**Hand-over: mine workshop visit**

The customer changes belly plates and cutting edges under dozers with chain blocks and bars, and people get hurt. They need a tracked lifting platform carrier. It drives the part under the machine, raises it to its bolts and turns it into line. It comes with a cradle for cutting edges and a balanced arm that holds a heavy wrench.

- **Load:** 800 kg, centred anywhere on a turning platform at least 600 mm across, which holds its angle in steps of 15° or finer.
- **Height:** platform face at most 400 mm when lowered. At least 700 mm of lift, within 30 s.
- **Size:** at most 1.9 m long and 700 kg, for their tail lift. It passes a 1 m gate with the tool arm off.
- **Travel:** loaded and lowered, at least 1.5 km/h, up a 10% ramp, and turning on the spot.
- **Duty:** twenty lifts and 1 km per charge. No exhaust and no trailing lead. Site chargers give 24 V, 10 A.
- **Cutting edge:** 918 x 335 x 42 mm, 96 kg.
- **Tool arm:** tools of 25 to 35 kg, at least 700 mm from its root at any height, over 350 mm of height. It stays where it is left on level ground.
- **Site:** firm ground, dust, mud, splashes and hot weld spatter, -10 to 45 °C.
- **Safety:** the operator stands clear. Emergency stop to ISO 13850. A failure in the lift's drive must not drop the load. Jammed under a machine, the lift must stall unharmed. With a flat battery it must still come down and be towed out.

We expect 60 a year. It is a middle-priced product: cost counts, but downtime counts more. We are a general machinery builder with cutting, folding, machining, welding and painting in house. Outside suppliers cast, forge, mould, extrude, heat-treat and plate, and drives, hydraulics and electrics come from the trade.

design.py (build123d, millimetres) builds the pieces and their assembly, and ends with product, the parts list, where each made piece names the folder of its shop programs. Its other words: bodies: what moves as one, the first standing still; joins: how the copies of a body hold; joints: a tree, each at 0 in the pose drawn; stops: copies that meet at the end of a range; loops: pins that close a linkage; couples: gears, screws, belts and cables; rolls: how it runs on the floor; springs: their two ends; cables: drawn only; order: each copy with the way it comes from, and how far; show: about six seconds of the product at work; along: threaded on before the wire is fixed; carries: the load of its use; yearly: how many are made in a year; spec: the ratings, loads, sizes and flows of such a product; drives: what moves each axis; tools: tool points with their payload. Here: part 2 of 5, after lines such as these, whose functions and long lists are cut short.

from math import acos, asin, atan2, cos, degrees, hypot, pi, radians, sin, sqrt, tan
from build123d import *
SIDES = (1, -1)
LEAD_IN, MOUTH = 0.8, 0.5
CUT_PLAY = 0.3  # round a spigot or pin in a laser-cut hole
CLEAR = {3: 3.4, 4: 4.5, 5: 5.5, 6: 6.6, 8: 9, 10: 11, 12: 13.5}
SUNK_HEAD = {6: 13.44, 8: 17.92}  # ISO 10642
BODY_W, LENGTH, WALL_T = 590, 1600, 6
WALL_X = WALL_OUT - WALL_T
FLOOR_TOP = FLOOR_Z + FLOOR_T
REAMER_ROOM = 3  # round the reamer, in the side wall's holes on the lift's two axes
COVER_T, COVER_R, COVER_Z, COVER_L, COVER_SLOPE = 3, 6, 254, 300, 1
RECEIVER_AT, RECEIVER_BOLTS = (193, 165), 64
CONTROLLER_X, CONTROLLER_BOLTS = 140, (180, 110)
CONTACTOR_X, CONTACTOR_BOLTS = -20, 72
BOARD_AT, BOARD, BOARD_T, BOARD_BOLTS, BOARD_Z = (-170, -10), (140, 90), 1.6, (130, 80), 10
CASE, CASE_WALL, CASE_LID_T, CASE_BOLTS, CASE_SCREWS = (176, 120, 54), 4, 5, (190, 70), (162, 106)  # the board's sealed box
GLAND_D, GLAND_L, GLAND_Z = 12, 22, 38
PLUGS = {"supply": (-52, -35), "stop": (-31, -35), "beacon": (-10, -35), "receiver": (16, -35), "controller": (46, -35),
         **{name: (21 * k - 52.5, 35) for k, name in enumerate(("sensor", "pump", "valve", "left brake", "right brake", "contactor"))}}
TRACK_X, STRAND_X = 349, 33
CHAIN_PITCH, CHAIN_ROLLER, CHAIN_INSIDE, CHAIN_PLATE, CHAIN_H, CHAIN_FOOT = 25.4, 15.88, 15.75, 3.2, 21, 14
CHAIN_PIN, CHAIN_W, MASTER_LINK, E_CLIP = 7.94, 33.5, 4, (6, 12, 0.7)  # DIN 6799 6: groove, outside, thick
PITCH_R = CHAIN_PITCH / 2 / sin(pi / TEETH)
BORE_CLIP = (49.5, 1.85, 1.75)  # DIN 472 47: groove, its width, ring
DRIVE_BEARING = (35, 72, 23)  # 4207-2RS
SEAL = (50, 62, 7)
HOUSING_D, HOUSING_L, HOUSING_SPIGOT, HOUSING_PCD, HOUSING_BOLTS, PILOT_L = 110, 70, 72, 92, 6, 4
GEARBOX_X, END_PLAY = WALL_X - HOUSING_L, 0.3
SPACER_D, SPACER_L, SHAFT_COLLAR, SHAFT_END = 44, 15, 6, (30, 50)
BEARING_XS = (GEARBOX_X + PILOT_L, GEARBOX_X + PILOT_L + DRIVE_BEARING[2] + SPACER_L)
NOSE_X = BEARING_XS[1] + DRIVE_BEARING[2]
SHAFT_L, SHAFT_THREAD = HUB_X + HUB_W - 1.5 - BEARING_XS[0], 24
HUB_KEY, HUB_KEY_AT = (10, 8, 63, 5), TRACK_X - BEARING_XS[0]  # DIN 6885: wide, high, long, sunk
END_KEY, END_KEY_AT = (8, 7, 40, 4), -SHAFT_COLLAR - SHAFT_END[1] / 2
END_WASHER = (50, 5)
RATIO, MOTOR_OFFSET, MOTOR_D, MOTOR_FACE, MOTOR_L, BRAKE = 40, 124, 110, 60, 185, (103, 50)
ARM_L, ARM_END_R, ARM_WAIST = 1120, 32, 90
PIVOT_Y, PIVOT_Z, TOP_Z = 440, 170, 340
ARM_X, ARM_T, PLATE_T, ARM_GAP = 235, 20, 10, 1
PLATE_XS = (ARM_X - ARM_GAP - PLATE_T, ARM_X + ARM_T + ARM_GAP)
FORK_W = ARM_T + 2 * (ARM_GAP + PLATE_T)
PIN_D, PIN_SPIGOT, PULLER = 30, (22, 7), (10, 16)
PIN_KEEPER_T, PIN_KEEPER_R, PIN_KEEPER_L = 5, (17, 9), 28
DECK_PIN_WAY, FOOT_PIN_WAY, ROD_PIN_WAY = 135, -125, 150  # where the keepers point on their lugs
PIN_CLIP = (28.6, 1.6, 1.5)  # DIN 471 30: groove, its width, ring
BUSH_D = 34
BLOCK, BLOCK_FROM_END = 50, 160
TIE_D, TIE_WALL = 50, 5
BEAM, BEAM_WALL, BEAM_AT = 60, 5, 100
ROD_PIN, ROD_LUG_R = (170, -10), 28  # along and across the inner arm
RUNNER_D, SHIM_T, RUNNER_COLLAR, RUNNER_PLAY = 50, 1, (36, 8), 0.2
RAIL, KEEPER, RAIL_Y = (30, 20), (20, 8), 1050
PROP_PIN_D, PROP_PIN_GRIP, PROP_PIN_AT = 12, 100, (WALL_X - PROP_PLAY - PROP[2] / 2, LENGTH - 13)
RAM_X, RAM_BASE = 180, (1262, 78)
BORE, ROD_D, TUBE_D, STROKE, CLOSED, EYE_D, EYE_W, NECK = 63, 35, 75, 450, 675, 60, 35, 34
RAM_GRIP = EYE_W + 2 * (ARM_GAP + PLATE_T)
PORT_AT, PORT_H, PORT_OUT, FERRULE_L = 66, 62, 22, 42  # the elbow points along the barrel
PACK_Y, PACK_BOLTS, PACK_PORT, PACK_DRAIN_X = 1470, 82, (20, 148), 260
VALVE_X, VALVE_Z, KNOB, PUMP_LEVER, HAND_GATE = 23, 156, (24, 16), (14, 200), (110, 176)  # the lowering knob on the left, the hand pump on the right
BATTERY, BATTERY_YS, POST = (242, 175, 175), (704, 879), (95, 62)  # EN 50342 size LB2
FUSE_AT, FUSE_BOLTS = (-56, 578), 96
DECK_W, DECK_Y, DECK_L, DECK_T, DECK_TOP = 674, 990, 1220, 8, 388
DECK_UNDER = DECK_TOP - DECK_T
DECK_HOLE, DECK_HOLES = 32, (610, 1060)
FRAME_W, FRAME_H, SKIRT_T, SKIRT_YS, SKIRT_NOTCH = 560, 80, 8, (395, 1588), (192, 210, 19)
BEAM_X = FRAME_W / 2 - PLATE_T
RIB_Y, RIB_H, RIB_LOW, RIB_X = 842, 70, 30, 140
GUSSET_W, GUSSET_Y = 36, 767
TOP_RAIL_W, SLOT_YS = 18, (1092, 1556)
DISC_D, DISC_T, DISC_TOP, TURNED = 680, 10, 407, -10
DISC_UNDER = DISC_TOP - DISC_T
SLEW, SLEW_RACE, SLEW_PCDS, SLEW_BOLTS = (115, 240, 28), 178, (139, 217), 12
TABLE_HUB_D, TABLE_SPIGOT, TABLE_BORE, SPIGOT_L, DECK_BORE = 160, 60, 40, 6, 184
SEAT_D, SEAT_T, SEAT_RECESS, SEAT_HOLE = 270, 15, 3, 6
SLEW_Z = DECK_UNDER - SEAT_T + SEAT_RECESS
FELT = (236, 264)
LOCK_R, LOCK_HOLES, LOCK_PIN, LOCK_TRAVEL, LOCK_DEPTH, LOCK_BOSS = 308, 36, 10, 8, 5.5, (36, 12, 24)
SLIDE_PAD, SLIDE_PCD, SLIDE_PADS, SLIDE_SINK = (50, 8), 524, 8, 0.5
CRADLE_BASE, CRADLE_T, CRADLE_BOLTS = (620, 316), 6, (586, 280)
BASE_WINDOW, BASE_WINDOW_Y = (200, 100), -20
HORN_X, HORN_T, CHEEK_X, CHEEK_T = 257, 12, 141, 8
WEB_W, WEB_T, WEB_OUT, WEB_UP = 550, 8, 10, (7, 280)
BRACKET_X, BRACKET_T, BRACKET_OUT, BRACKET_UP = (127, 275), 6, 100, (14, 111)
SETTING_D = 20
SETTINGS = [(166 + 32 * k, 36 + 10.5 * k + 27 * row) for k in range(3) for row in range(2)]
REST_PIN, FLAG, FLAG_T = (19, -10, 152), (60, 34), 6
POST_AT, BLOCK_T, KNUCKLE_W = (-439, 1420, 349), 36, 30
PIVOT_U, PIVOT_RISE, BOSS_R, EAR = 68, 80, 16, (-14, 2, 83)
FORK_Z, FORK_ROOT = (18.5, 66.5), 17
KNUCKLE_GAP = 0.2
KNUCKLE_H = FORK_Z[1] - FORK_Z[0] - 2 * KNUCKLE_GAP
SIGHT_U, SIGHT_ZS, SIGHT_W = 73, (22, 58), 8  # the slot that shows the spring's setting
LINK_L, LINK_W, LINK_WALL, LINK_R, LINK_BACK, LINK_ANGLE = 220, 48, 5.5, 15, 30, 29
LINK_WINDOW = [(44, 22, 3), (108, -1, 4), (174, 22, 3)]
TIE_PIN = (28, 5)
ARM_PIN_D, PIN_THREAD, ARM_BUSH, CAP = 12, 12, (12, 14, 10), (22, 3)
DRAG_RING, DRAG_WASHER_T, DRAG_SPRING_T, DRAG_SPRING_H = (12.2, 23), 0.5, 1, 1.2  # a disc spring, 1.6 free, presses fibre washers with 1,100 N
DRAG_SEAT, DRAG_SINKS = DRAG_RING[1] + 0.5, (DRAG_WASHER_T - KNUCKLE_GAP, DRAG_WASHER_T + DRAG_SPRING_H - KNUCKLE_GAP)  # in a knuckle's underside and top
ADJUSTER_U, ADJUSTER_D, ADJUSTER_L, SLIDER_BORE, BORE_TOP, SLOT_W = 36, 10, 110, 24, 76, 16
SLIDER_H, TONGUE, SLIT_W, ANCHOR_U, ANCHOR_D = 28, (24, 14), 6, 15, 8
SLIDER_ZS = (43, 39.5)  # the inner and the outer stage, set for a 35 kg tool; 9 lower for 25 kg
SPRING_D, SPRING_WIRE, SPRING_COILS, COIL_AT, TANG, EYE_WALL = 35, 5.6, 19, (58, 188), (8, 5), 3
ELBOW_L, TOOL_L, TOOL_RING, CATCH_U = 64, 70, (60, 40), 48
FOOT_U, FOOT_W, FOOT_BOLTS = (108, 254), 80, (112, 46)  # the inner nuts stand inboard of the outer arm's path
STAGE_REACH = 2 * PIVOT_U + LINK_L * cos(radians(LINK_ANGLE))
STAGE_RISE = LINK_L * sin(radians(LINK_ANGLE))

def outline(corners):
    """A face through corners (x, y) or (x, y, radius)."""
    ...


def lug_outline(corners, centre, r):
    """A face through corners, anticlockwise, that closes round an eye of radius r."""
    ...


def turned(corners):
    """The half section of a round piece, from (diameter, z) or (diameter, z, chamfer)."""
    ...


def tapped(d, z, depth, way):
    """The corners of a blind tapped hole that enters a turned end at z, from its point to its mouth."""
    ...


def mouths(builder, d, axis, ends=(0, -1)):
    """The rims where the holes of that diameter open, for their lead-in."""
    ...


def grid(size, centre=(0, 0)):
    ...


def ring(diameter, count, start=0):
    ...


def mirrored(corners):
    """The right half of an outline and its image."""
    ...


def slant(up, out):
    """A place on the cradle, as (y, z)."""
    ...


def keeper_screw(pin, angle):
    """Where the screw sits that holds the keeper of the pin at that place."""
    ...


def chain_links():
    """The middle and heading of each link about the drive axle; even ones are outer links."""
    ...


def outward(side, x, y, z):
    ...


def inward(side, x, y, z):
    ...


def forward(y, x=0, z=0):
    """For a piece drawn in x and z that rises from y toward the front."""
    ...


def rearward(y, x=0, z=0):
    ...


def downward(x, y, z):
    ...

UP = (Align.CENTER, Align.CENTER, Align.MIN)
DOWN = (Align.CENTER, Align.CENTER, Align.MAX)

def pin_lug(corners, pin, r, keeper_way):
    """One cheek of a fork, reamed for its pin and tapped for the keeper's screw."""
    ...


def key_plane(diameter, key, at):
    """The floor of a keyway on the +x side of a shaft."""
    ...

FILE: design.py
KEYWAYS = [(DRIVE_BEARING[0], HUB_KEY, HUB_KEY_AT), (SHAFT_END[0], END_KEY, END_KEY_AT)]


def make_drive_shaft():
    d, seat, end = DRIVE_BEARING[0], DRIVE_BEARING[0] + 0.015, -SHAFT_COLLAR - SHAFT_END[1]  # m5
    with BuildPart() as shaft:
        revolve(turned([(0, end), (SHAFT_END[0] - 0.02, end, LEAD_IN), (SHAFT_END[0] - 0.02, -SHAFT_COLLAR), (SPACER_D, -SHAFT_COLLAR), (SPACER_D, 0), (seat, 0), (seat, NOSE_X - BEARING_XS[0]),
                        (d - 0.05, NOSE_X - BEARING_XS[0] + 1), (d - 0.05, SHAFT_L, LEAD_IN), *tapped(12, SHAFT_L, SHAFT_THREAD, -1)[::-1]]), Axis.Z)
        for diameter, key, at in KEYWAYS:
            with BuildSketch(key_plane(diameter, key, at)):
                SlotOverall(key[2], key[0])
            extrude(amount=key[1], mode=Mode.SUBTRACT)
    return shaft.part


def make_end_washer():
    with BuildPart() as washer:
        Cylinder(END_WASHER[0] / 2, END_WASHER[1], align=UP)
        Hole(CLEAR[12] / 2)
    return washer.part


# ---------------------------------------------------------------- scissor

def arm_outline():
    with BuildSketch() as arm:
        with BuildLine():
            ThreePointArc((0, ARM_END_R), (-ARM_END_R, 0), (0, -ARM_END_R))
            ThreePointArc((ARM_L, -ARM_END_R), (ARM_L + ARM_END_R, 0), (ARM_L, ARM_END_R))
            for s in SIDES:
                FilletPolyline((0, s * ARM_END_R), (ARM_L / 2, s * ARM_WAIST / 2), (ARM_L, s * ARM_END_R), radius=1000)
        make_face()
    return arm.sketch


ARM_KEEPERS = [((0, 0), 0), ((ARM_L / 2, 0), 0), ((ARM_L, 0), 180)]


def make_outer_arm():
    with BuildPart() as arm:
        extrude(arm_outline(), amount=PLATE_T, dir=(0, 0, 1))
        with Locations((0, 0), (ARM_L / 2, 0), (ARM_L, 0)):
            Hole(PIN_D / 2)
        chamfer(mouths(arm, PIN_D, Axis.Z), MOUTH)
        with Locations(*[keeper_screw(*keeper) for keeper in ARM_KEEPERS]):
            Hole(6 / 2)
    return arm.part


def make_inner_arm():
    with BuildPart() as arm:
        extrude(arm_outline(), amount=ARM_T, dir=(0, 0, 1))
        with Locations((0, 0, ARM_T), (ARM_L / 2, 0, ARM_T)):
            CounterSinkHole(BUSH_D / 2, BUSH_D / 2 + LEAD_IN, counter_sink_angle=90)
        with Locations((ARM_L, 0, ARM_T)):
            CounterSinkHole(PIN_D / 2, PIN_D / 2 + LEAD_IN, counter_sink_angle=90)
    return arm.part


def make_arm_block():
    with BuildPart() as block:
        Box(BLOCK, BLOCK, ARM_T + 2 * ARM_GAP, align=UP)
    return block.part


def make_arm_tie():
    with BuildPart() as tie:
        Cylinder(TIE_D / 2, 2 * PLATE_XS[0])
        Hole(TIE_D / 2 - TIE_WALL)
    return tie.part


def make_lift_beam():
    with BuildPart() as beam:
        with BuildSketch():
            RectangleRounded(BEAM, BEAM, 1.5 * BEAM_WALL)
            RectangleRounded(BEAM - 2 * BEAM_WALL, BEAM - 2 * BEAM_WALL, BEAM_WALL / 2, mode=Mode.SUBTRACT)
        extrude(amount=ARM_X, both=True)
    return beam.part


def make_rod_lug():
    root, half = BEAM_AT + BEAM / 2, BEAM / 2 - BEAM_WALL
    return pin_lug([(root, half), (root, -half)], ROD_PIN, ROD_LUG_R, ROD_PIN_WAY)


JOURNAL, PIN_SEAT = PIN_D - 0.03, PIN_D + 0.06  # f7, and the runner axle's press seat


def make_runner():
    with BuildPart() as runner:
        revolve(turned([(BUSH_D, 0), (RUNNER_D, 0, LEAD_IN), (RUNNER_D, ARM_T, LEAD_IN), (BUSH_D, ARM_T, LEAD_IN)]), Axis.Z)
    return runner.part


RUNNER_CLIP = RUNNER_COLLAR[1] + ARM_T + SHIM_T + 2 * RUNNER_PLAY
RUNNER_TAIL = WALL_X - 1 - ARM_X - ARM_T


def make_runner_axle():  # pressed into the inner arm's end on the bench; its collar sets the runner under the rail keeper
    (collar, wide), near, far = RUNNER_COLLAR, RUNNER_CLIP, RUNNER_CLIP + PIN_CLIP[1]
    with BuildPart() as axle:
        revolve(turned([(0, -ARM_T), (PIN_SEAT, -ARM_T, LEAD_IN), (PIN_SEAT, 0), (collar, 0), (collar, wide), (JOURNAL, wide), (JOURNAL, near), (PIN_CLIP[0], near), (PIN_CLIP[0], far),
                        (JOURNAL, far), (JOURNAL, RUNNER_TAIL, MOUTH), (0, RUNNER_TAIL)]), Axis.Z)
    return axle.part


def lift_pin(length):
    """It slides in by hand and is drawn by its thread. The keeper is welded on at z = 0, and the shank points down."""
    d, top = PIN_SPIGOT
    with BuildPart() as pin:
        revolve(turned([(0, -length), (JOURNAL, -length, LEAD_IN), (JOURNAL, 0), (d, 0), (d, top, MOUTH), *tapped(PULLER[0], top, PULLER[1], -1)[::-1]]), Axis.Z)
    return pin.part


def make_scissor_pin():
    return lift_pin(FORK_W + 1)


def make_runner_pin():  # its long end runs in the deck beam's slot and holds the deck down
    return lift_pin(FRAME_W / 2 - PLATE_XS[0])


def make_cylinder_pin():
    return lift_pin(RAM_GRIP + 1)


def make_pin_keeper():  # keeps a pin from turning and from walking out
    with BuildPart() as keeper:
        with BuildSketch():
            add(lug_outline([(PIN_KEEPER_L + PIN_KEEPER_R[1], s * PIN_KEEPER_R[1]) for s in (-1, 1)], (0, 0), PIN_KEEPER_R[0]))
            Circle((PIN_SPIGOT[0] + CUT_PLAY) / 2, mode=Mode.SUBTRACT)
            with Locations((PIN_KEEPER_L, 0)):
                Circle(CLEAR[6] / 2, mode=Mode.SUBTRACT)
        extrude(amount=PIN_KEEPER_T)
    return keeper.part


# ---------------------------------------------------------------- deck and turntable

FOOT_HOLES = grid(FOOT_BOLTS, (sum(FOOT_U) / 2, 0))
DECK_FOOT_HOLES = [(POST_AT[0] + x, POST_AT[1] - DECK_Y + y) for x, y in FOOT_HOLES]
LOCK_THREAD = 16


def make_deck_plate():
    with BuildPart() as plate:
        with BuildSketch():
            RectangleRounded(DECK_W, DECK_L, 4)
            Circle(DECK_BORE / 2, mode=Mode.SUBTRACT)
            with Locations(*grid(DECK_HOLES)):
                Circle(DECK_HOLE / 2, mode=Mode.SUBTRACT)
            with Locations((LOCK_R, 0)):
                Circle((LOCK_BOSS[2] + CUT_PLAY) / 2, mode=Mode.SUBTRACT)
        extrude(amount=DECK_T)
        with Locations(*ring(SLEW_PCDS[1], SLEW_BOLTS)):
            Hole(CLEAR[8] / 2)  # run-out for the ring seat's taps
        with Locations(*ring(SLIDE_PCD, SLIDE_PADS)):
            Hole(6 / 2)
        with Locations(*DECK_FOOT_HOLES):
            Hole(CLEAR[10] / 2)
    return plate.part


SEAT_PILOT = SLEW[1] + 0.1
SEAT_HOLES = ring((SEAT_D + SLEW[1]) / 2, 4)  # for clamping on the mill


def make_ring_seat():  # stiffens the deck; its recess is faced after welding and centres the slewing ring
    with BuildPart() as seat:
        Cylinder(SEAT_D / 2, SEAT_T, align=UP)
        with Locations((0, 0, SEAT_T)):
            CounterBoreHole(DECK_BORE / 2, SEAT_PILOT / 2, SEAT_RECESS)
        with PolarLocations(SLEW_PCDS[1] / 2, SLEW_BOLTS):
            Hole(8 / 2)
        with Locations(*SEAT_HOLES):
            Hole(SEAT_HOLE / 2)
    return seat.part


def make_deck_gusset():
    with BuildPart() as gusset:
        with BuildSketch():
            add(outline([(0, 0), (0, -FRAME_H), (GUSSET_W, -FRAME_H, 5), (GUSSET_W, 0)]))
        extrude(amount=SKIRT_T / 2, both=True)
    return gusset.part


def make_deck_skirt():
    with BuildPart() as skirt:
        with BuildSketch():
            add(outline(mirrored([(SKIRT_NOTCH[0], SKIRT_NOTCH[2] - FRAME_H, 6), (SKIRT_NOTCH[1], -FRAME_H, 6), (FRAME_W / 2, -FRAME_H, 5), (FRAME_W / 2, 0)])))
        extrude(amount=SKIRT_T)
    return skirt.part


def make_deck_beam():
    front, rear, z = SKIRT_YS[0] + SKIRT_T, SKIRT_YS[1], TOP_Z - DECK_UNDER
    with BuildPart() as beam:
        with BuildSketch():
            add(outline([(front, 0), (front, -FRAME_H), (rear, -FRAME_H), (rear, 0)]))
            with Locations((PIVOT_Y, z)):
                Circle(PIN_D / 2 + REAMER_ROOM, mode=Mode.SUBTRACT)  # for the reamer, and for a drift on the pivot pin
            with Locations((sum(SLOT_YS) / 2, z)):
                SlotCenterToCenter(SLOT_YS[1] - SLOT_YS[0], PIN_D + 1.5, mode=Mode.SUBTRACT)
        extrude(amount=PLATE_T)
    return beam.part


def make_cross_rib():
    with BuildPart() as rib:
        with BuildSketch():
            add(outline(mirrored([(RAM_X, -RIB_H, 10), (PLATE_XS[0] - 6, -RIB_LOW - 4, 10), (BEAM_X, -RIB_LOW - 4), (BEAM_X, 0)])))
        extrude(amount=SKIRT_T)
    return rib.part


def make_long_rib():
    front, rear = RIB_Y + SKIRT_T, SKIRT_YS[1]
    with BuildPart() as rib:
        with BuildSketch():
            add(outline([(front, 0), (front, 8 - RIB_H), (DECK_Y + SLEW[1] / 2, 8 - RIB_H, 50), (rear - 280, -RIB_LOW, 50), (rear, -RIB_LOW), (rear, 0)]))
        extrude(amount=SKIRT_T)
    return rib.part


def make_deck_lug():
    front = SKIRT_YS[0] + SKIRT_T
    return pin_lug([(PIVOT_Y + 45, DECK_UNDER), (front, DECK_UNDER), (front, TOP_Z - 10)], (PIVOT_Y, TOP_Z), ARM_END_R, DECK_PIN_WAY)


def make_upper_rail():
    with BuildPart() as rail:
        Box(TOP_RAIL_W, SKIRT_YS[1] - RAIL_Y, DECK_UNDER - TOP_Z - RUNNER_D / 2, align=DOWN)
    return rail.part


def make_lock_boss():
    with BuildPart() as boss:
        Cylinder(LOCK_BOSS[0] / 2, LOCK_BOSS[1], align=UP)
        Cylinder(LOCK_BOSS[2] / 2, LOCK_BOSS[1] + DECK_T, align=UP)
        Hole(LOCK_THREAD / 2)
    return boss.part


def make_slide_pad():  # lies 1 under the disc, and bears it when the load is off centre
    with BuildPart() as pad:
        Cylinder(SLIDE_PAD[0] / 2, SLIDE_PAD[1], align=UP)
        with Locations((0, 0, SLIDE_PAD[1])):
            CounterSinkHole(CLEAR[6] / 2, SUNK_HEAD[6] / 2 + SLIDE_SINK, counter_sink_angle=90)
    return pad.part


LOCK_HOLE = LOCK_PIN + 0.5
LOCK_POINT = LOCK_HOLE / 2 / tan(radians(59))


def make_turntable_disc():
    with BuildPart() as disc:
        Cylinder(DISC_D / 2, DISC_T, align=UP)
        Hole((TABLE_SPIGOT + CUT_PLAY) / 2)
        with Locations((0, 0, DISC_T)):
            with PolarLocations(SLEW_PCDS[0] / 2, SLEW_BOLTS):
                CounterSinkHole(CLEAR[8] / 2, SUNK_HEAD[8] / 2, counter_sink_angle=90)
        with Locations(*grid(CRADLE_BOLTS)):
            Hole(12 / 2)
        with PolarLocations(LOCK_R, LOCK_HOLES):
            Cylinder(LOCK_HOLE / 2, LOCK_DEPTH, align=UP, mode=Mode.SUBTRACT)  # index holes
            with Locations((0, 0, LOCK_DEPTH)):
                Cone(LOCK_HOLE / 2, 0, LOCK_POINT, align=UP, mode=Mode.SUBTRACT)
    return disc.part


def make_turntable_hub():
    top, pilot = DISC_UNDER - SLEW_Z, SLEW[0] - 0.03
    with BuildPart() as hub:
        revolve(turned([(TABLE_BORE, -SPIGOT_L), (pilot, -SPIGOT_L, LEAD_IN), (pilot, 0), (TABLE_HUB_D, 0, LEAD_IN), (TABLE_HUB_D, top, LEAD_IN), (TABLE_SPIGOT, top),
                        (TABLE_SPIGOT, top + SPIGOT_L, LEAD_IN), (TABLE_BORE, top + SPIGOT_L)]), Axis.Z)
        with PolarLocations(SLEW_PCDS[0] / 2, SLEW_BOLTS):
            Hole(CLEAR[8] / 2)
    return hub.part


def make_dirt_ring():
    with BuildPart() as felt:
        Cylinder(FELT[1] / 2, DISC_UNDER - DECK_TOP + 1, align=UP)
        Hole(FELT[0] / 2)
    return felt.part


# ---------------------------------------------------------------- cradle

def make_cradle_base():
    with BuildPart() as base:
        with BuildSketch():
            RectangleRounded(*CRADLE_BASE, 16)
            with Locations((0, BASE_WINDOW_Y)):
                RectangleRounded(*BASE_WINDOW, 16, mode=Mode.SUBTRACT)
            with Locations(*grid(CRADLE_BOLTS)):
                Circle(CLEAR[12] / 2, mode=Mode.SUBTRACT)
        extrude(amount=CRADLE_T)
    return base.part


def cradle_mouth():
    """The seats of the web and of the bracket, from the rear to the front."""
    return [slant(WEB_UP[0], WEB_OUT - WEB_T), slant(WEB_UP[0], WEB_OUT + 4), slant(BRACKET_UP[0], BRACKET_OUT - BRACKET_T - 4), slant(BRACKET_UP[0], BRACKET_OUT)]


def make_cradle_horn():
    with BuildPart() as horn:
        with BuildSketch():
            add(outline([(-126, 0), (34, 0), (*slant(40, WEB_OUT - WEB_T - 14), 3), slant(40, WEB_OUT - WEB_T), *cradle_mouth(), (*slant(196, BRACKET_OUT), 8), (-22, 234, 10), (-46, 228, 10), (-114, 56, 60)]))
        extrude(amount=HORN_T)
    return horn.part


def make_cradle_cheek():
    with BuildPart() as cheek:
        with BuildSketch():
            add(outline([(-94, 0), (145, 0), (*slant(WEB_UP[1] - 15, WEB_OUT - WEB_T - 14), 4), slant(WEB_UP[1] - 15, WEB_OUT - WEB_T), *cradle_mouth(),
                         slant(BRACKET_UP[1] + 3, BRACKET_OUT), (*slant(BRACKET_UP[1] + 3, BRACKET_OUT + 12), 3), (-94, 62, 10)]))
        extrude(amount=CHEEK_T)
    return cheek.part


def make_cradle_web():
    with BuildPart() as web:
        with BuildSketch():
            add(outline(mirrored([(WEB_W / 2, WEB_UP[0], 5), (WEB_W / 2, WEB_UP[1], 10)])))
            with Locations(*[(s * x, up) for s in SIDES for x, up in SETTINGS]):
                Circle(SETTING_D / 2, mode=Mode.SUBTRACT)
        extrude(amount=WEB_T)
    return web.part


def make_cradle_bracket():
    (inner, outer), (low, high) = BRACKET_X, BRACKET_UP
    with BuildPart() as bracket:
        with BuildSketch():
            add(outline([(inner, low, 5), (outer, low, 5), (outer, high, 5), (inner, high, 5)]))
            with Locations(*SETTINGS):
                Circle(SETTING_D / 2, mode=Mode.SUBTRACT)
        extrude(amount=BRACKET_T)
    return bracket.part


def make_rest_pin():
    d, tip, grip = REST_PIN
    with BuildPart() as pin:
        revolve(turned([(0, tip), (d, tip, 2), (d, grip, 1), (0, grip)]), Axis.Z)
    return pin.part


def make_pin_flag():
    with BuildPart() as flag:
        with BuildSketch():
            add(outline([(-FLAG[0] / 2 - 14, 0, 9), (0, -FLAG[1] / 2 - 1, 16), (FLAG[0] / 2 + 14, 0, 9), (0, FLAG[1] / 2 + 1, 16)]))
            Circle((REST_PIN[0] + CUT_PLAY) / 2, mode=Mode.SUBTRACT)
        extrude(amount=FLAG_T)
    return flag.part


# ---------------------------------------------------------------- tool arm

ADJUSTER_HOLE, SLOT_U, EAR_CHAMFER, LINK_CHAMFER = ADJUSTER_D + 0.5, ADJUSTER_U + 8.5, 5, 3


ROOT_TOE, END_TOE = (7, 13), (11, 17)  # from the pivot along the link; the root's is short, to clear the spring


def fork_block_outline(stop):
    """The toe lies inside the lower link's channel and stops it: going up on the root block, going down on the end block."""
    edge, top = PIVOT_U + BOSS_R, PIVOT_RISE + BOSS_R
    heel, toe = (Vector(PIVOT_U, 0) + Vector(along, LINK_WALL - LINK_BACK).rotate(Axis.Z, LINK_ANGLE) for along in stop)
    return outline([EAR[:2], (15, EAR[1], 12), (ADJUSTER_U - 9, -BOSS_R, 5), (heel.X, heel.Y), (toe.X, toe.Y), (edge, 2, 12),
                    (edge, top, BOSS_R), (ADJUSTER_U - 9, top, 5), (15, EAR[2], 12), EAR[::2]])


def fork_block(stop):
    with BuildPart() as block:
        with BuildSketch(Plane.XZ):
            add(fork_block_outline(stop))
        extrude(amount=BLOCK_T / 2, both=True)
        chamfer(block.faces().sort_by(Axis.X)[0].edges().filter_by(Axis.Z), EAR_CHAMFER)
        with Locations((FORK_ROOT, 0, FORK_Z[0])):
            Box(2 * FORK_ROOT, BLOCK_T, FORK_Z[1] - FORK_Z[0], align=(Align.MAX, Align.CENTER, Align.MIN), mode=Mode.SUBTRACT)
        with Locations((SLOT_U, 0, 0)):
            Box(PIVOT_U, SLOT_W, 3 * PIVOT_RISE, align=(Align.MIN, Align.CENTER, Align.CENTER), mode=Mode.SUBTRACT)
        with Locations(forward(0, PIVOT_U, 0), forward(0, PIVOT_U, PIVOT_RISE)):
            Hole(ARM_BUSH[1] / 2)
        Hole(ARM_PIN_D / 2)
        chamfer(mouths(block, ARM_BUSH[1], Axis.Y) + mouths(block, ARM_PIN_D, Axis.Z, [-1]), MOUTH)
    return block.part


def make_fork_block():
    return fork_block(END_TOE)


def make_root_block():
    with BuildPart() as block:
        add(fork_block(ROOT_TOE))
        with Locations((ADJUSTER_U, 0, BORE_TOP)):
            Cylinder(SLIDER_BORE / 2, 2 * PIVOT_RISE, align=DOWN, mode=Mode.SUBTRACT)  # the slider bears on this bore, and not on its screw
            Hole(ADJUSTER_HOLE / 2)
        with BuildSketch(Plane.XZ):
            with Locations((SIGHT_U, sum(SIGHT_ZS) / 2)):
                SlotCenterToCenter(SIGHT_ZS[1] - SIGHT_ZS[0], SIGHT_W, rotation=90)
        extrude(amount=BLOCK_T / 2, both=True, mode=Mode.SUBTRACT)
    return block.part


def link_outline():
    with BuildSketch() as link:
        with BuildLine():
            for x, s in ((0, -1), (LINK_L, 1)):
                end = ThreePointArc((x, -LINK_R), (x + s * LINK_R, 0), (x + s * LINK_R * sin(pi / 4), LINK_R * cos(pi / 4)))
                Line(end @ 1, (x - s * 9, LINK_BACK))
            Line((0, -LINK_R), (LINK_L, -LINK_R))
            Line((9, LINK_BACK), (LINK_L - 9, LINK_BACK))
        make_face()
    return link.sketch


def channel_link(holes, window=()):
    with BuildPart() as link:
        with BuildSketch(Plane.XZ):
            add(link_outline())
            if window:
                add(outline(window), mode=Mode.SUBTRACT)
            with Locations(*holes):
                Circle(ARM_PIN_D / 2, mode=Mode.SUBTRACT)
        extrude(amount=LINK_W / 2, both=True)
        with Locations((0, 0, LINK_BACK - LINK_WALL)):
            Box(3 * LINK_L, LINK_W - 2 * LINK_WALL, 2 * LINK_BACK, align=DOWN, mode=Mode.SUBTRACT)
        with Locations(*[Location((0, s * (LINK_W / 2), LINK_BACK), (45, 0, 0)) for s in SIDES]):
            Box(3 * LINK_L, LINK_CHAMFER * sqrt(2), LINK_CHAMFER * sqrt(2), mode=Mode.SUBTRACT)
        chamfer(mouths(link, ARM_PIN_D, Axis.Y), MOUTH)
    return link.part


LOWER_HOLES = [(0, 0), (LINK_L, 0)]
UPPER_HOLES = LOWER_HOLES + [(LINK_L - TIE_PIN[0], TIE_PIN[1])]


def make_upper_link():
    return channel_link(UPPER_HOLES, LINK_WINDOW)


def make_lower_link():
    return channel_link(LOWER_HOLES)


def knuckle_outline(corners):
    """A tongue round the hinge at the origin that runs on through the corners on its +y side and their images."""
    with BuildSketch() as knuckle:
        add(outline([(0, KNUCKLE_W / 2), *corners, *[(c[0], -c[1], *c[2:]) for c in corners[::-1]], (0, -KNUCKLE_W / 2)]))
        Circle(KNUCKLE_W / 2)
    return knuckle.sketch


FOOT_EDGE, FOOT_STEP = FOOT_U[0] - 6, DECK_TOP - POST_AT[2] - FORK_Z[0] - KNUCKLE_GAP


def hinge_bore():
    """What a knuckle lacks: the bushes' bore with its lead-ins, and a seat at each end that keeps the drag's rings captive."""
    bore, low, high = ARM_BUSH[1], DRAG_SINKS[0], KNUCKLE_H - DRAG_SINKS[1]
    with BuildPart() as room:
        revolve(turned([(0, 0), (DRAG_SEAT, 0), (DRAG_SEAT, low), (bore, low, MOUTH), (bore, high, MOUTH), (DRAG_SEAT, high), (DRAG_SEAT, KNUCKLE_H), (0, KNUCKLE_H)]), Axis.Z)
    return room.part


def make_arm_bracket():
    with BuildPart() as bracket:
        with BuildSketch():
            add(knuckle_outline([(60, KNUCKLE_W / 2, 30), (FOOT_U[0], FOOT_W / 2, 12), (FOOT_U[1], FOOT_W / 2, 12)]))
        extrude(amount=KNUCKLE_H)
        with Locations((FOOT_EDGE, 0, 0)):
            Box(FOOT_U[1], 2 * FOOT_W, FOOT_STEP, align=(Align.MIN, Align.CENTER, Align.MIN), mode=Mode.SUBTRACT)
        add(hinge_bore(), mode=Mode.SUBTRACT)
        with Locations(*FOOT_HOLES):
            Hole(CLEAR[10] / 2)
    return bracket.part


def make_elbow_link():
    with BuildPart() as link:
        with BuildSketch():
            with Locations((ELBOW_L / 2, 0)):
                SlotCenterToCenter(ELBOW_L, KNUCKLE_W)
        extrude(amount=KNUCKLE_H)
        with Locations((0, 0), (ELBOW_L, 0)):
            add(hinge_bore(), mode=Mode.SUBTRACT)
    return link.part


CATCH = Location((TOOL_L + CATCH_U, 0, KNUCKLE_H / 2), (0, 90, 0))


def make_tool_ring():  # a sprung pin in its nose catches in the groove of the tool's spigot
    with BuildPart() as holder:
        with BuildSketch() as plan:
            add(knuckle_outline([(TOOL_L + CATCH_U, KNUCKLE_W / 2, 3)]))
            with Locations((TOOL_L, 0)):
                Circle(TOOL_RING[0] / 2)
            fillet(plan.vertices().filter_by_position(Axis.X, 1, TOOL_L + TOOL_RING[0] / 2 - 1), 12)
        extrude(amount=KNUCKLE_H)
        add(hinge_bore(), mode=Mode.SUBTRACT)
        with Locations((TOOL_L, 0)):
            Hole(TOOL_RING[1] / 2)
        with Locations(CATCH):
            Hole(LOCK_THREAD / 2, CATCH_U)
    return holder.part


ARM_JOURNAL = ARM_PIN_D - 0.03  # f7


def tapped_pin(length):
    d = ARM_JOURNAL
    with BuildPart() as pin:
        revolve(turned([*tapped(6, 0, PIN_THREAD, 1), (d, 0, 0.5), (d, length, 0.5), *tapped(6, length, PIN_THREAD, -1)[::-1]]), Axis.Z)
    return pin.part


LINK_PIN_L, DRAG_PIN_L, HINGE_PIN_L = LINK_W, LINK_W + 2 * DRAG_SPRING_H, EAR[2] - EAR[1]


def make_link_pin():
    return tapped_pin(LINK_PIN_L)


def make_drag_pin():  # its length sets the squeeze of the disc springs under its caps
    return tapped_pin(DRAG_PIN_L)


def make_hinge_pin():
    return tapped_pin(HINGE_PIN_L)


def make_pin_cap():
    with BuildPart() as cap:
        revolve(turned([(CLEAR[6], 0), (CAP[0], 0), (CAP[0], CAP[1], 1.5), (CLEAR[6], CAP[1])]), Axis.Z)
    return cap.part


def slider_outline():
    with BuildSketch() as plan:
        Circle(SLIDER_BORE / 2 - 0.1)
        Rectangle(*TONGUE, align=(Align.MIN, Align.CENTER))
        fillet(plan.vertices().filter_by_position(Axis.X, 1, TONGUE[0] - 1), 3.5)
    return plan.sketch


SLIT_U = (ANCHOR_U - 5.5, TONGUE[0] + SLIT_W)


def make_spring_slider():
    with BuildPart() as slider:
        with BuildSketch():
            add(slider_outline())
            with Locations((sum(SLIT_U) / 2, 0)):
                SlotCenterToCenter(SLIT_U[1] - SLIT_U[0], SLIT_W, mode=Mode.SUBTRACT)
        extrude(amount=SLIDER_H / 2, both=True)
        Hole(ADJUSTER_D / 2)
        with Locations(forward(0, ANCHOR_U, 0)):
            Hole(ANCHOR_D / 2)
    return slider.part


# ---------------------------------------------------------------- standard parts

CAP_HEAD = {6: (10, 6, 5), 8: (13, 8, 6), 10: (16, 10, 8)}  # across, high, key
BUTTON_HEAD = {6: (10.5, 3.3, 4), 10: (17.5, 5.5, 6)}
PAN_HEAD = {3: (5.6, 2.4), 4: (8, 3.1), 4.2: (8, 3.1), 5: (9.5, 3.7), 6: (12, 4.6)}
HEX_HEAD = {6: (10, 4), 12: (18, 7.5)}
NUTS, THIN_NUT = {6: (10, 5.2), 10: (16, 8.4), 12: (18, 10.8)}, (18, 6)  # across flats, high


def shank(d, length):
    return [(d, 0), (d, -length, 0.08 * d), (0, -length)]

def socket_screw(section, key):
    top = section[0][1]
    with BuildPart() as screw:
        revolve(turned(section), Axis.Z)
        with BuildSketch(Plane.XY.offset(top)):
            RegularPolygon(key / 2, 6, major_radius=False)
        extrude(amount=-key / 2, mode=Mode.SUBTRACT)
    return screw.part


def make_cap_screw(d, length):
    across, high, key = CAP_HEAD[d]
    return socket_screw([(0, high), (across, high, 0.08 * d), (across, 0), *shank(d, length)], key)


def make_button_screw(d, length):
    across, high, key = BUTTON_HEAD[d]
    return socket_screw([(0, high), (0.5 * across, high), (0.85 * across, 0.55 * high), (across, 0.15 * high), (across, 0), *shank(d, length)], key)


def make_sunk_screw(d, length):
    return socket_screw([(0, 0), (SUNK_HEAD[d], 0), (d, (d - SUNK_HEAD[d]) / 2), *shank(d, length)[1:]], d / 2 + 1)


def make_pan_screw(d, length):
    across, high = PAN_HEAD[d]
    with BuildPart() as screw:
        revolve(turned([(0, high), (across, high), (across, 0), *shank(d, length)]), Axis.Z)
        fillet(screw.edges().sort_by(Axis.Z)[-1], 0.55 * high)
        with Locations(Location((0, 0, high), (0, 0, 0)), Location((0, 0, high), (0, 0, 90))):
            Box(0.5 * across, 0.12 * across, high, mode=Mode.SUBTRACT)
    return screw.part


def make_hex_bolt(d, length):
    flats, high = HEX_HEAD[d]
    with BuildPart() as bolt:
        with BuildSketch():
            RegularPolygon(flats / 2, 6, major_radius=False)
        extrude(amount=high)
        revolve(turned([(0, 0), *shank(d, length)]), Axis.Z)
    return bolt.part


def make_nut(d, flats, high):
    with BuildPart() as nut:
        with BuildSketch():
            RegularPolygon(flats / 2, 6, major_radius=False)
            Circle(d / 2, mode=Mode.SUBTRACT)
        extrude(amount=high)
    return nut.part


def make_lock_nut(d):
    (flats, high), over = NUTS[d], NUTS[d][1] + 0.3 * d
    with BuildPart() as nut:
        add(make_nut(d, flats, high))
        revolve(turned([(d, high), (0.94 * flats, high), (0.8 * flats, over), (d, over)]), Axis.Z)
    return nut.part


def make_dome_nut():
    with BuildPart() as nut:
        Cylinder(7.6, 20, align=UP)
        fillet(nut.edges().sort_by(Axis.Z)[-1], 7.4)
        add(make_nut(ADJUSTER_D, NUTS[ADJUSTER_D][0], 8))
        Cylinder(ADJUSTER_D / 2, 12, align=UP, mode=Mode.SUBTRACT)
    return nut.part


def make_washer(bore, outside, thickness):
    with BuildPart() as washer:
        Cylinder(outside / 2, thickness, align=UP)
        Hole(bore / 2)
    return washer.part


def make_disc_spring():
    (bore, outside), cone = DRAG_RING, DRAG_SPRING_H - DRAG_SPRING_T
    with BuildPart() as spring:
        revolve(turned([(outside, 0), (outside, DRAG_SPRING_T), (bore, DRAG_SPRING_H), (bore, cone)]), Axis.Z)
    return spring.part


def make_dowel(d, length, align=UP):
    with BuildPart() as dowel:
        Cylinder(d / 2, length, align=align)
        chamfer(dowel.edges().filter_by(GeomType.CIRCLE), 0.6)
    return dowel.part


def make_bush(bore, outside, length):
    with BuildPart() as bush:
        revolve(turned([(bore + 0.02, 0), (outside, 0, 0.5), (outside, length, 0.5), (bore + 0.02, length)]), Axis.Z)
    return bush.part


def make_key(key):
    with BuildPart() as feather:
        with BuildSketch():
            SlotOverall(key[2], key[0])
        extrude(amount=key[1])
    return feather.part


def make_bearing_ring(size, outer):
    bore, outside, width = size
    race = bore + 0.32 * (outside - bore)
    with BuildPart() as bearing:
        revolve(turned([(race + 0.6, 0), (outside, 0, 0.5), (outside, width, 0.5), (race + 0.6, width)] if outer else [(bore, 0, 0.5), (race, 0), (race, width), (bore, width, 0.5)]), Axis.Z)
    return bearing.part


def make_shaft_clip():
    seat = PIN_CLIP[0] / 2
    with BuildPart() as clip:
        with BuildSketch():
            with Locations((0, 0.7)):
                Circle(seat + 2.8)
            with Locations((0, -seat - 1.5)):
                RectangleRounded(12.2, 6.4, 1)
            Circle(seat, mode=Mode.SUBTRACT)
            Rectangle(4.2, 2 * seat, align=(Align.CENTER, Align.MAX), mode=Mode.SUBTRACT)
            with Locations((-4.1, -seat - 2.4), (4.1, -seat - 2.4)):
                Circle(1, mode=Mode.SUBTRACT)
        extrude(amount=PIN_CLIP[2])
    return clip.part


def make_bore_clip():
    seat = BORE_CLIP[0] / 2
    with BuildPart() as clip:
        with BuildSketch():
            Circle(seat)
            with Locations((0, -0.9)):
                Circle(seat - 3.5, mode=Mode.SUBTRACT)
            with Locations((0, 4 - seat)):
                RectangleRounded(17, 4.6, 1)
            Rectangle(7.3, 2 * seat, align=(Align.CENTER, Align.MAX), mode=Mode.SUBTRACT)
            with Locations((-6.1, 4 - seat), (6.1, 4 - seat)):
                Circle(1.25, mode=Mode.SUBTRACT)
        extrude(amount=BORE_CLIP[2])
    return clip.part


def make_e_clip():
    groove, outside, thick = E_CLIP
    throat = 0.44 * groove
    with BuildPart() as clip:
        with BuildSketch():
            Circle(outside / 2)
            Circle(groove / 2, mode=Mode.SUBTRACT)
            add(outline([(0, -throat), (groove / 2, -throat), (outside / 2, -throat - 0.1), (outside / 2, throat + 0.1), (groove / 2, throat), (0, throat)]), mode=Mode.SUBTRACT)
        extrude(amount=thick)
    return clip.part


def make_shaft_seal():
    d, outside, w = SEAL
    with BuildPart() as seal:
        revolve(turned([(outside, 0, 0.5), (outside, w, 0.5), (outside - 3, w), (outside - 3, 2), (d + 5, 2), (d + 5, w - 0.5), (d + 3, w - 0.5), (d, w - 2), (d + 2.5, 2), (d + 2.5, 0)]), Axis.Z)
    return seal.part


def make_grommet(hole, sheet):
    with BuildPart() as grommet:
        revolve(turned([(hole - 6, 2.2, 0.5), (hole + 4, 2.2, 0.8), (hole + 4, 0), (hole, 0), (hole, -sheet), (hole + 2.5, -sheet), (hole + 2.5, -sheet - 2.2, 0.8), (hole - 6, -sheet - 2.2, 0.5)]), Axis.Z)
    return grommet.part


def make_eye_bolt():
    with BuildPart() as bolt:
        revolve(turned([(0, 6), (5, 6), (20, 2.7), (20, 0), *shank(8, 13)]), Axis.Z)
        with Locations(Location((0, 0, 21), (0, 90, 0))):
            Torus(16, 4)
    return bolt.part


def make_cable_gland():
    with BuildPart() as gland:
        with BuildSketch():
            RegularPolygon(15 / 2, 6, major_radius=False)
        extrude(amount=3.5)
        revolve(turned([(0, -8), (GLAND_D, -8), (GLAND_D, 5.5), (16.7, 5.5), (16.7, 16), (GLAND_D, GLAND_L), (0, GLAND_L)]), Axis.Z)
        Hole(6.6 / 2)
    return gland.part


def make_prop_pin():
    with BuildPart() as pin:
        revolve(turned([(0, -PROP_PIN_GRIP - 11), (PROP_PIN_D - 0.04, -PROP_PIN_GRIP - 11, 1.8), (PROP_PIN_D - 0.04, 0), (17, 0), (17, 3), (10, 3), (10, 26, 0.6), (0, 26)]), Axis.Z)
        with BuildSketch(Plane.XY.offset(3)):
            SlotOverall(50, 19, rotation=90)
        extrude(amount=18)
    return pin.part


def make_slewing_ring(outer):
    (bore, outside, high), race, v = SLEW, SLEW_RACE, 8
    with BuildPart() as bearing:
        if outer:
            revolve(turned([(race + 0.5, 0), (outside, 0, 1.4), (outside, high, 1.4), (race + 0.5, high), (race + 0.5, high / 2 + v), (race + 0.5 + 2 * v, high / 2), (race + 0.5, high / 2 - v)]), Axis.Z)
            with Locations((0, 0, high)):
                with PolarLocations(SLEW_PCDS[1] / 2, SLEW_BOLTS):
                    CounterBoreHole(CLEAR[8] / 2, 7, SLEW_SINK)
        else:
            revolve(turned([(bore, 0, 1.4), (race, 0), (race, high / 2 - v), (race + 2 * v, high / 2), (race, high / 2 + v), (race, high), (bore, high, 1.4)]), Axis.Z)
            with PolarLocations(SLEW_PCDS[0] / 2, SLEW_BOLTS):
                Hole(8 / 2)
    return bearing.part


SLEW_SINK, LOCK_REACH = 8.6, 26


def make_lock_body():
    with BuildPart() as body:
        Cylinder(LOCK_THREAD / 2, LOCK_REACH, align=DOWN)
        add(make_nut(LOCK_PIN, 19, 8))
        Hole(LOCK_PIN / 2 + 0.03)
    return body.part


def make_lock_pin():
    tip = -LOCK_REACH - LOCK_TRAVEL
    with BuildPart() as pin:
        revolve(turned([(0, tip), (LOCK_PIN, tip, LEAD_IN), (LOCK_PIN, 8.1), (19, 8.1), (20, 18), (31, 25), (31, 32), (20, 37), (0, 37)]), Axis.Z)
    return pin.part


# ---------------------------------------------------------------- bought units

# The spring pulls from the slider's dowel to the lower link's far pin: 1,550 N with the link up and 3,000 N with it down, 775 MPa in the outer coil.
# At every height a stage then lifts within 32 N of its load, 400 N inside and 365 N outside; the drag and the bushes hold 40 N. The inner coil catches the tool if the outer one breaks.
SPRING_EYES, SPRING_END = [Vector(ADJUSTER_U + ANCHOR_U, 0, z) for z in SLIDER_ZS], Vector(STAGE_REACH - PIVOT_U, 0, STAGE_RISE)
SPRING_WAYS, SPRING_LS = [(SPRING_END - eye).normalized() for eye in SPRING_EYES], [(SPRING_END - eye).length for eye in SPRING_EYES]


def make_balance_spring():
    """Along z from eye to eye, with the pins along y."""
    r, body, far, play = (SPRING_D - SPRING_WIRE) / 2, COIL_AT[1] - COIL_AT[0] - SPRING_WIRE, sum(SPRING_LS) / 2, abs(SPRING_LS[1] - SPRING_LS[0])
    with BuildPart() as spring:
        with BuildSketch(Plane.XZ):
            with Locations((0, sum(COIL_AT) / 2)):
                Rectangle(r - 1, body + SPRING_WIRE / 2, align=(Align.MIN, Align.CENTER))
            with Locations((r, sum(COIL_AT) / 2)):
                with GridLocations(0, body / (SPRING_COILS - 1), 1, SPRING_COILS):
                    Circle(SPRING_WIRE / 2)
        revolve(axis=Axis.Z)
        with BuildSketch(Plane.XZ):
            Rectangle(TANG[0], far, align=(Align.CENTER, Align.MIN))
            Circle(ANCHOR_D / 2 + EYE_WALL)
            Circle(ANCHOR_D / 2 + 0.02, mode=Mode.SUBTRACT)
            with Locations((0, far)):
                SlotCenterToCenter(play, ARM_PIN_D + 2 * EYE_WALL, rotation=90)
                SlotCenterToCenter(play, ARM_PIN_D + 0.04, rotation=90, mode=Mode.SUBTRACT)
        extrude(amount=TANG[1] / 2, both=True)
    return spring.part


CHAIN_HALF = CHAIN_INSIDE / 2 + 2 * CHAIN_PLATE
E_CLIP_AT = CHAIN_HALF + 0.1


def make_master_pin():  # with it and its twin in the other strand drawn out, the track opens
    half = [(CHAIN_PIN, E_CLIP_AT), (E_CLIP[0], E_CLIP_AT), (E_CLIP[0], E_CLIP_AT + E_CLIP[2] + 0.05), (CHAIN_PIN, E_CLIP_AT + E_CLIP[2] + 0.05), (CHAIN_PIN, CHAIN_W / 2, 0.4), (0, CHAIN_W / 2)]
    with BuildPart() as pin:
        revolve(turned(half + [(d, -z, *more) for d, z, *more in half[::-1]]), Axis.Z)
    return pin.part


def make_track_chain():
    """A matched pair of strands. The outer plates are straight-edged and stand out to take the shoes."""
    inner, outer = CHAIN_INSIDE / 2 + CHAIN_PLATE, CHAIN_HALF
    with BuildPart() as inner_link:
        with BuildSketch():
            SlotCenterToCenter(CHAIN_PITCH, CHAIN_H)
        extrude(amount=inner, both=True)
        Box(3 * CHAIN_PITCH, CHAIN_H, CHAIN_INSIDE, mode=Mode.SUBTRACT)
        with GridLocations(CHAIN_PITCH, 0, 2, 1):
            Cylinder(CHAIN_ROLLER / 2, CHAIN_INSIDE)
    with BuildPart() as outer_link:
        half = (CHAIN_PITCH + CHAIN_H) / 2
        with BuildSketch(Plane.XY.offset(inner), Plane.XY.offset(-outer)):
            add(outline(mirrored([(half, -CHAIN_H / 2, CHAIN_H / 2), (half, CHAIN_FOOT)])))
        extrude(amount=CHAIN_PLATE)
        with BuildSketch(Plane.XY.offset(outer), Plane.XY.offset(-CHAIN_W / 2)):
            with GridLocations(CHAIN_PITCH, 0, 2, 1):
                Circle(CHAIN_PIN / 2)
        extrude(amount=CHAIN_W / 2 - outer)
    links = [(inner_link if k % 2 else outer_link).part.moved(Location((at.X, at.Y, s * STRAND_X), (0, 0, heading))) for s in SIDES for k, (at, heading) in enumerate(chain_links())]
    with BuildPart() as chain:
        add(links)
        with Locations((MASTER_LINK * CHAIN_PITCH, PITCH_R)):
            Hole(8 / 2)
    return chain.part


# The gearmotor's flange lies at z = 0 with its hollow shaft along z; the motor points along x.
MOTOR_AXIS = Plane((0, 0, -MOTOR_OFFSET), (0, 0, 1), (1, 0, 0))
MOTOR_END, OUTPUT_D, PINION_D, ROTOR_D, MOTOR_SHAFT = MOTOR_FACE + MOTOR_L, 50, 40, 70, 14
MOTOR_GLAND, BRAKE_GLAND, BRAKE_LEVER_AT = (MOTOR_END - 25, MOTOR_D / 2 + 14), (MOTOR_END + BRAKE[1] - 12, BRAKE[0] / 2 + 8), 18
OUTPUT_END, CARRIER = PINION_D / 2 + 1 - MOTOR_OFFSET, (72, 14, -63)  # the planet carrier: across, long, place


def make_gearbox():
    with BuildPart() as gearbox:
        with Locations((0, 0, -MOTOR_OFFSET)):
            Box(100, 100, 100)
        chamfer(gearbox.edges().filter_by(Axis.Z), 8)
        revolve(turned([(0, PILOT_L - END_PLAY), (DRIVE_BEARING[1] - 0.05, PILOT_L - END_PLAY, 0.5), (DRIVE_BEARING[1] - 0.05, 0), (HOUSING_D, 0, 1), (HOUSING_D, 50 - MOTOR_OFFSET, 3), (0, 50 - MOTOR_OFFSET)]), Axis.Z)
        with Locations(MOTOR_AXIS.offset(MOTOR_FACE)):
            Cylinder(45, 10, align=DOWN)
            Cylinder(PINION_D / 2 + 0.1, MOTOR_FACE + 10, align=DOWN, mode=Mode.SUBTRACT)
        Cylinder(SEAL[1] / 2, PILOT_L, align=UP, mode=Mode.SUBTRACT)
        Cylinder(OUTPUT_D / 2 + 0.1, MOTOR_OFFSET, align=DOWN, mode=Mode.SUBTRACT)
        with Locations((0, 0, CARRIER[2])):
            Cylinder(CARRIER[0] / 2 + 0.5, CARRIER[1] + 0.2, mode=Mode.SUBTRACT)
        with PolarLocations(HOUSING_PCD / 2, HOUSING_BOLTS):
            Hole(8 / 2, 18)
    return gearbox.part


def make_gearbox_output():
    face, depth = PILOT_L - SHAFT_COLLAR - 1, SHAFT_END[1] + 2
    with BuildPart() as output:
        revolve(turned([(0, OUTPUT_END), (OUTPUT_D, OUTPUT_END, 5), (OUTPUT_D, face), (SHAFT_END[0], face, LEAD_IN), (SHAFT_END[0], face - depth), (0, face - depth)]), Axis.Z)
        with Locations((0, 0, CARRIER[2])):
            Cylinder(CARRIER[0] / 2, CARRIER[1])
        with Locations((0, 0, face)):
            Box(SHAFT_END[0] / 2 + 3.3, END_KEY[0], depth, align=(Align.MIN, Align.CENTER, Align.MAX), mode=Mode.SUBTRACT)
    return output.part


def make_motor_stator():
    with BuildPart() as stator:
        a, b, shaft = MOTOR_FACE, MOTOR_END, MOTOR_SHAFT + 0.1
        add(MOTOR_AXIS.location * revolve(turned([(shaft, a), (MOTOR_D, a, 2), (MOTOR_D, a + 20), (MOTOR_D - 4, a + 20), (MOTOR_D - 4, b - 42), (MOTOR_D, b - 42), (MOTOR_D, b, 3), (shaft, b),
                                                  (shaft, b - 22), (ROTOR_D + 2, b - 22), (ROTOR_D + 2, a + 20), (shaft, a + 20)]), Axis.Z, mode=Mode.PRIVATE))
        with Locations((MOTOR_GLAND[0], 0, MOTOR_GLAND[1] - MOTOR_OFFSET)):
            Cylinder(12, 18, align=DOWN)
    return stator.part


def make_motor_rotor():
    """Pinion, shaft, armature and commutator."""
    with BuildPart() as rotor:
        a, b, d = MOTOR_FACE, MOTOR_END, MOTOR_SHAFT
        add(MOTOR_AXIS.location * revolve(turned([(0, 0), (PINION_D, 0, 4), (PINION_D, a - 2), (d, a - 2), (d, a + 22), (ROTOR_D, a + 22, 4), (ROTOR_D, b - 55, 4), (42, b - 55), (42, b - 24), (d, b - 24),
                                                  (d, b + 20), (0, b + 20)]), Axis.Z, mode=Mode.PRIVATE))
    return rotor.part


def make_brake_body():
    with BuildPart() as brake:
        b, (d, length) = MOTOR_END, BRAKE
        add(MOTOR_AXIS.location * revolve(turned([(26, b), (d, b), (d, b + length, 2), (26, b + length), (26, b + 12.2), (d - 20, b + 12.2), (d - 20, b + 5.8), (26, b + 5.8)]), Axis.Z, mode=Mode.PRIVATE))
        with Locations((BRAKE_GLAND[0], 0, BRAKE_GLAND[1] - MOTOR_OFFSET)):
            Cylinder(5, 10, align=DOWN)
    return brake.part


def make_brake_lever():  # pulled forward and latched, it frees the track for towing; it stands in the gap behind the front cover
    r = BRAKE[0] / 2
    with BuildPart() as lever:
        with BuildSketch(Plane.XZ):
            Circle(r + 4)
            Circle(r + 1, mode=Mode.SUBTRACT)
            with Locations((0, -6)):
                Rectangle(3 * r, 2 * r, align=(Align.CENTER, Align.MAX), mode=Mode.SUBTRACT)
        extrude(amount=6, both=True)
        with Locations(*[outward(s, r, 0, 0) for s in SIDES]):
            Cylinder(4, 6, align=UP)
        with Locations((0, 0, r + 2)):
            Cylinder(4, 24, align=UP)
        with Locations((0, 0, r + 30)):
            Sphere(10)
    return lever.part


def make_brake_disc():
    with BuildPart() as disc:
        b, d = MOTOR_END, BRAKE[0] - 24
        add(MOTOR_AXIS.location * revolve(turned([(MOTOR_SHAFT, b + 2), (24, b + 2), (24, b + 6), (d, b + 6), (d, b + 12), (24, b + 12), (24, b + 20), (MOTOR_SHAFT, b + 20)]), Axis.Z, mode=Mode.PRIVATE))
    return disc.part


# The cylinder is drawn closed, along z from its base pin, with the pins along y and the ports toward +x.
BARREL_END, PISTON_AT = CLOSED - NECK - 12, NECK + 28


def cylinder_eye(z, way):
    with BuildPart() as eye:
        with BuildSketch(Plane.XZ):
            with Locations((0, z)):
                Circle(EYE_D / 2)
                with Locations((0, way * NECK / 2)):
                    Rectangle(0.8 * EYE_D, NECK)
                Circle(PIN_D / 2 + 0.05, mode=Mode.SUBTRACT)
        extrude(amount=EYE_W / 2, both=True)
    return eye.part


def make_cylinder_barrel():
    gland = PISTON_AT + 50 + STROKE
    with BuildPart() as barrel:
        revolve(turned([(0, NECK), (TUBE_D, NECK, 2), (TUBE_D, BARREL_END - 12), (TUBE_D - 2, BARREL_END - 12), (TUBE_D - 2, BARREL_END, 2), (ROD_D + 0.1, BARREL_END), (ROD_D + 0.1, gland),
                        (BORE, gland), (BORE, PISTON_AT), (0, PISTON_AT)]), Axis.Z)
        add(cylinder_eye(0, 1))
        with Locations(*[Plane((BORE / 2 + 2, 0, z), (0, 0, 1), (1, 0, 0)) for z in (PORT_AT, gland)]):
            Cylinder(12, 14, align=UP)
            Cylinder(8, 22, align=UP)
        with Locations(Plane((PORT_H, 0, PORT_AT), (0, 1, 0), (1, 0, 0))):
            Box(22, 22, 24)  # elbow with burst valve
        with Locations((PORT_H, 0, PORT_AT)):
            Cylinder(8, PORT_OUT, align=UP)
    return barrel.part


def make_cylinder_rod():
    with BuildPart() as rod:
        revolve(turned([(0, PISTON_AT), (BORE - 0.1, PISTON_AT), (BORE - 0.1, PISTON_AT + 50), (ROD_D, PISTON_AT + 50), (ROD_D, CLOSED - NECK), (0, CLOSED - NECK)]), Axis.Z)
        add(cylinder_eye(CLOSED, -1))
    return rod.part


# The power pack stands on the middle of its valve block.
PACK_BLOCK, PUMP_D, PUMP_L, PUMP_Z, TANK = (80, 130, 136), 114, 170, 65, (185, 170, 135)
PUMP_STUDS = ((-150, -80, 142), (-110, -80, 142), (-190, -40, 128))
RELEASE_END = (-VALVE_X, 46, 142)  # where the front pull's cable ends
KNOB_OUT, SWITCH_Z = LENGTH + 2 * COVER_T - PACK_Y - PACK_BLOCK[1] / 2, 105


def make_power_pack():
    with BuildPart() as pack:
        with Locations(inward(1, -PACK_BLOCK[0] / 2, 0, PUMP_Z)):
            Cylinder(PUMP_D / 2, PUMP_L, align=UP)
        chamfer(pack.edges().filter_by(GeomType.CIRCLE).sort_by(Axis.X)[0], 8)
        with Locations((-130, -72, 100)):
            Box(66, 60, 56)  # start solenoid
        with Locations(*PUMP_STUDS):
            Cylinder(4, 30, align=DOWN)
        Box(*PACK_BLOCK, align=UP)
        with Locations(*[forward(-PACK_BLOCK[1] / 2, s * PACK_PORT[0], PACK_PORT[1] - FLOOR_TOP) for s in SIDES]):
            Cylinder(10, 22, align=UP)
        with Locations(rearward(PACK_BLOCK[1] / 2, -VALVE_X, VALVE_Z - FLOOR_TOP)):
            Cylinder(16, 42, align=UP)  # lowering valve; its knob stands outside the rear cover
            Cylinder(5, KNOB_OUT, align=UP)
            with Locations((0, 0, KNOB_OUT)):
                Cylinder(KNOB[0] / 2, KNOB[1], align=UP)
        with Locations(rearward(PACK_BLOCK[1] / 2, -VALVE_X, SWITCH_Z - FLOOR_TOP)):
            Cylinder(13, 36, align=UP)  # pressure switch
        with Locations(rearward(PACK_BLOCK[1] / 2, VALVE_X, VALVE_Z - FLOOR_TOP)):
            Cylinder(16, 42, align=UP)  # hand pump; its lever lies along the rear cover
            Box(30, 24, KNOB_OUT + KNOB[1], align=UP)
            with Locations(Location((0, 0, KNOB_OUT + PUMP_LEVER[0] / 2), (0, -90, 0))):
                Cylinder(PUMP_LEVER[0] / 2, PUMP_LEVER[1], align=UP)
        with Locations(*[(RELEASE_END[0], RELEASE_END[1] + y, RELEASE_END[2] - 12) for y in (4, 44)]):
            Box(8, 8, 18, align=UP)  # the stop of the front pull's cable, and the valve's lever that its wire draws
        with Locations(rearward(RELEASE_END[1] + 4, RELEASE_END[0], RELEASE_END[2])):
            Cylinder(1.2, 40, align=UP)
        with Locations(*[downward(0, s * PACK_BOLTS / 2, 0) for s in SIDES]):
            Hole(10 / 2, 20)
        with BuildSketch(Plane.YZ.offset(PACK_BLOCK[0] / 2)):
            with Locations((0, TANK[2] / 2 + 5)):
                RectangleRounded(TANK[1], TANK[2], 20)
        extrude(amount=TANK[0])
        with Locations((TANK[0] - 10, 0, TANK[2] + 5)):
            Cylinder(20, 12, align=UP)  # filler cap
    return pack.part


def make_battery():
    with BuildPart() as battery:
        Box(*BATTERY, align=UP)
        fillet(battery.edges().filter_by(Axis.Z), 6)
        with Locations(*[(s * POST[0], -POST[1], BATTERY[2] - 25) for s in SIDES]):
            Box(56, 54, 25, align=UP, mode=Mode.SUBTRACT)
            Cylinder(9, 20, align=UP)
    return battery.part


FUSE_STUD, FUSE_BASE = (28, 36), 9.5


def make_main_fuse():
    with BuildPart() as fuse:
        Box(FUSE_BOLTS + 16, 30, FUSE_BASE, align=UP)
        Box(2 * FUSE_STUD[0] + 20, 30, 18, align=UP)
        Box(30, 22, 28, align=UP)
        with GridLocations(2 * FUSE_STUD[0], 0, 2, 1):
            Cylinder(4, FUSE_STUD[1], align=UP)
        with GridLocations(FUSE_BOLTS, 0, 2, 1):
            Hole(CLEAR[6] / 2)
    return fuse.part


FLANGE_T, CONTROLLER_STUDS, CONTROLLER_STUD_H = 5, [(x, 32) for x in (-62, -37, -12, 12, 37, 62)], 48


def make_motor_controller():
    with BuildPart() as controller:
        with BuildSketch():
            RectangleRounded(CONTROLLER_BOLTS[0] + 14, CONTROLLER_BOLTS[1] + 14, 5)
            with Locations(*grid(CONTROLLER_BOLTS)):
                Circle(CLEAR[5] / 2, mode=Mode.SUBTRACT)
        extrude(amount=FLANGE_T)
        Box(CONTROLLER_BOLTS[0] - 20, CONTROLLER_BOLTS[1], 32, align=UP)
        with Locations((0, -25, 32)):
            with GridLocations(12, 0, 13, 1):
                Box(4, 56, 10, align=UP)
        with Locations(*CONTROLLER_STUDS):
            Cylinder(4, CONTROLLER_STUD_H, align=UP)
    return controller.part


CONTACTOR_STUD = (13, 56)


def make_contactor():
    with BuildPart() as contactor:
        with BuildSketch():
            SlotCenterToCenter(CONTACTOR_BOLTS, 18, rotation=90)
            with GridLocations(0, CONTACTOR_BOLTS, 1, 2):
                Circle(CLEAR[5] / 2, mode=Mode.SUBTRACT)
        extrude(amount=FLANGE_T)
        Cylinder(26, 44, align=UP)
        with GridLocations(2 * CONTACTOR_STUD[0], 0, 2, 1):
            Cylinder(4, CONTACTOR_STUD[1], align=UP)
    return contactor.part


GLANDS = {name: (rearward if y > 0 else forward)(y / abs(y) * CASE[1] / 2, x, GLAND_Z) for name, (x, y) in PLUGS.items()}


def make_board_box():
    length, width, high = CASE
    with BuildPart() as box:
        with BuildSketch():
            RectangleRounded(CASE_BOLTS[0] + 14, CASE_BOLTS[1] + 14, 5)
            with Locations(*grid(CASE_BOLTS)):
                Circle(CLEAR[5] / 2, mode=Mode.SUBTRACT)
        extrude(amount=FLANGE_T)
        with BuildSketch():
            RectangleRounded(length, width, 7)
        extrude(amount=high)
        with BuildSketch(Plane.XY.offset(CASE_WALL)):
            Rectangle(length - 2 * CASE_WALL, width - 2 * CASE_WALL)
            with Locations(*grid(CASE_SCREWS)):
                Circle(6, mode=Mode.SUBTRACT)
        extrude(amount=high, mode=Mode.SUBTRACT)
        with Locations(*[(*at, BOARD_Z) for at in grid(BOARD_BOLTS)]):
            Cylinder(3.5, BOARD_Z, align=DOWN)
            Hole(3 / 2, 7)
        with Locations(*[(*at, high) for at in grid(CASE_SCREWS)]):
            Hole(4 / 2, 12)
        with Locations(*GLANDS.values()):
            Hole(GLAND_D / 2, CASE_WALL)
    return box.part


def make_box_lid():
    with BuildPart() as cover:
        with BuildSketch():
            RectangleRounded(*CASE[:2], 7)
            with Locations(*grid(CASE_SCREWS)):
                Circle(CLEAR[4] / 2, mode=Mode.SUBTRACT)
        extrude(amount=CASE_LID_T)
    return cover.part


RECEIVER = (RECEIVER_BOLTS + 20, 84, 42)


def make_receiver():
    with BuildPart() as receiver:
        with Locations((0, 18)):
            Box(*RECEIVER, align=DOWN)
        fillet(receiver.edges().filter_by(Axis.Z), 4)
        with GridLocations(RECEIVER_BOLTS, 0, 2, 1):
            Hole(5 / 2, 12)
    return receiver.part
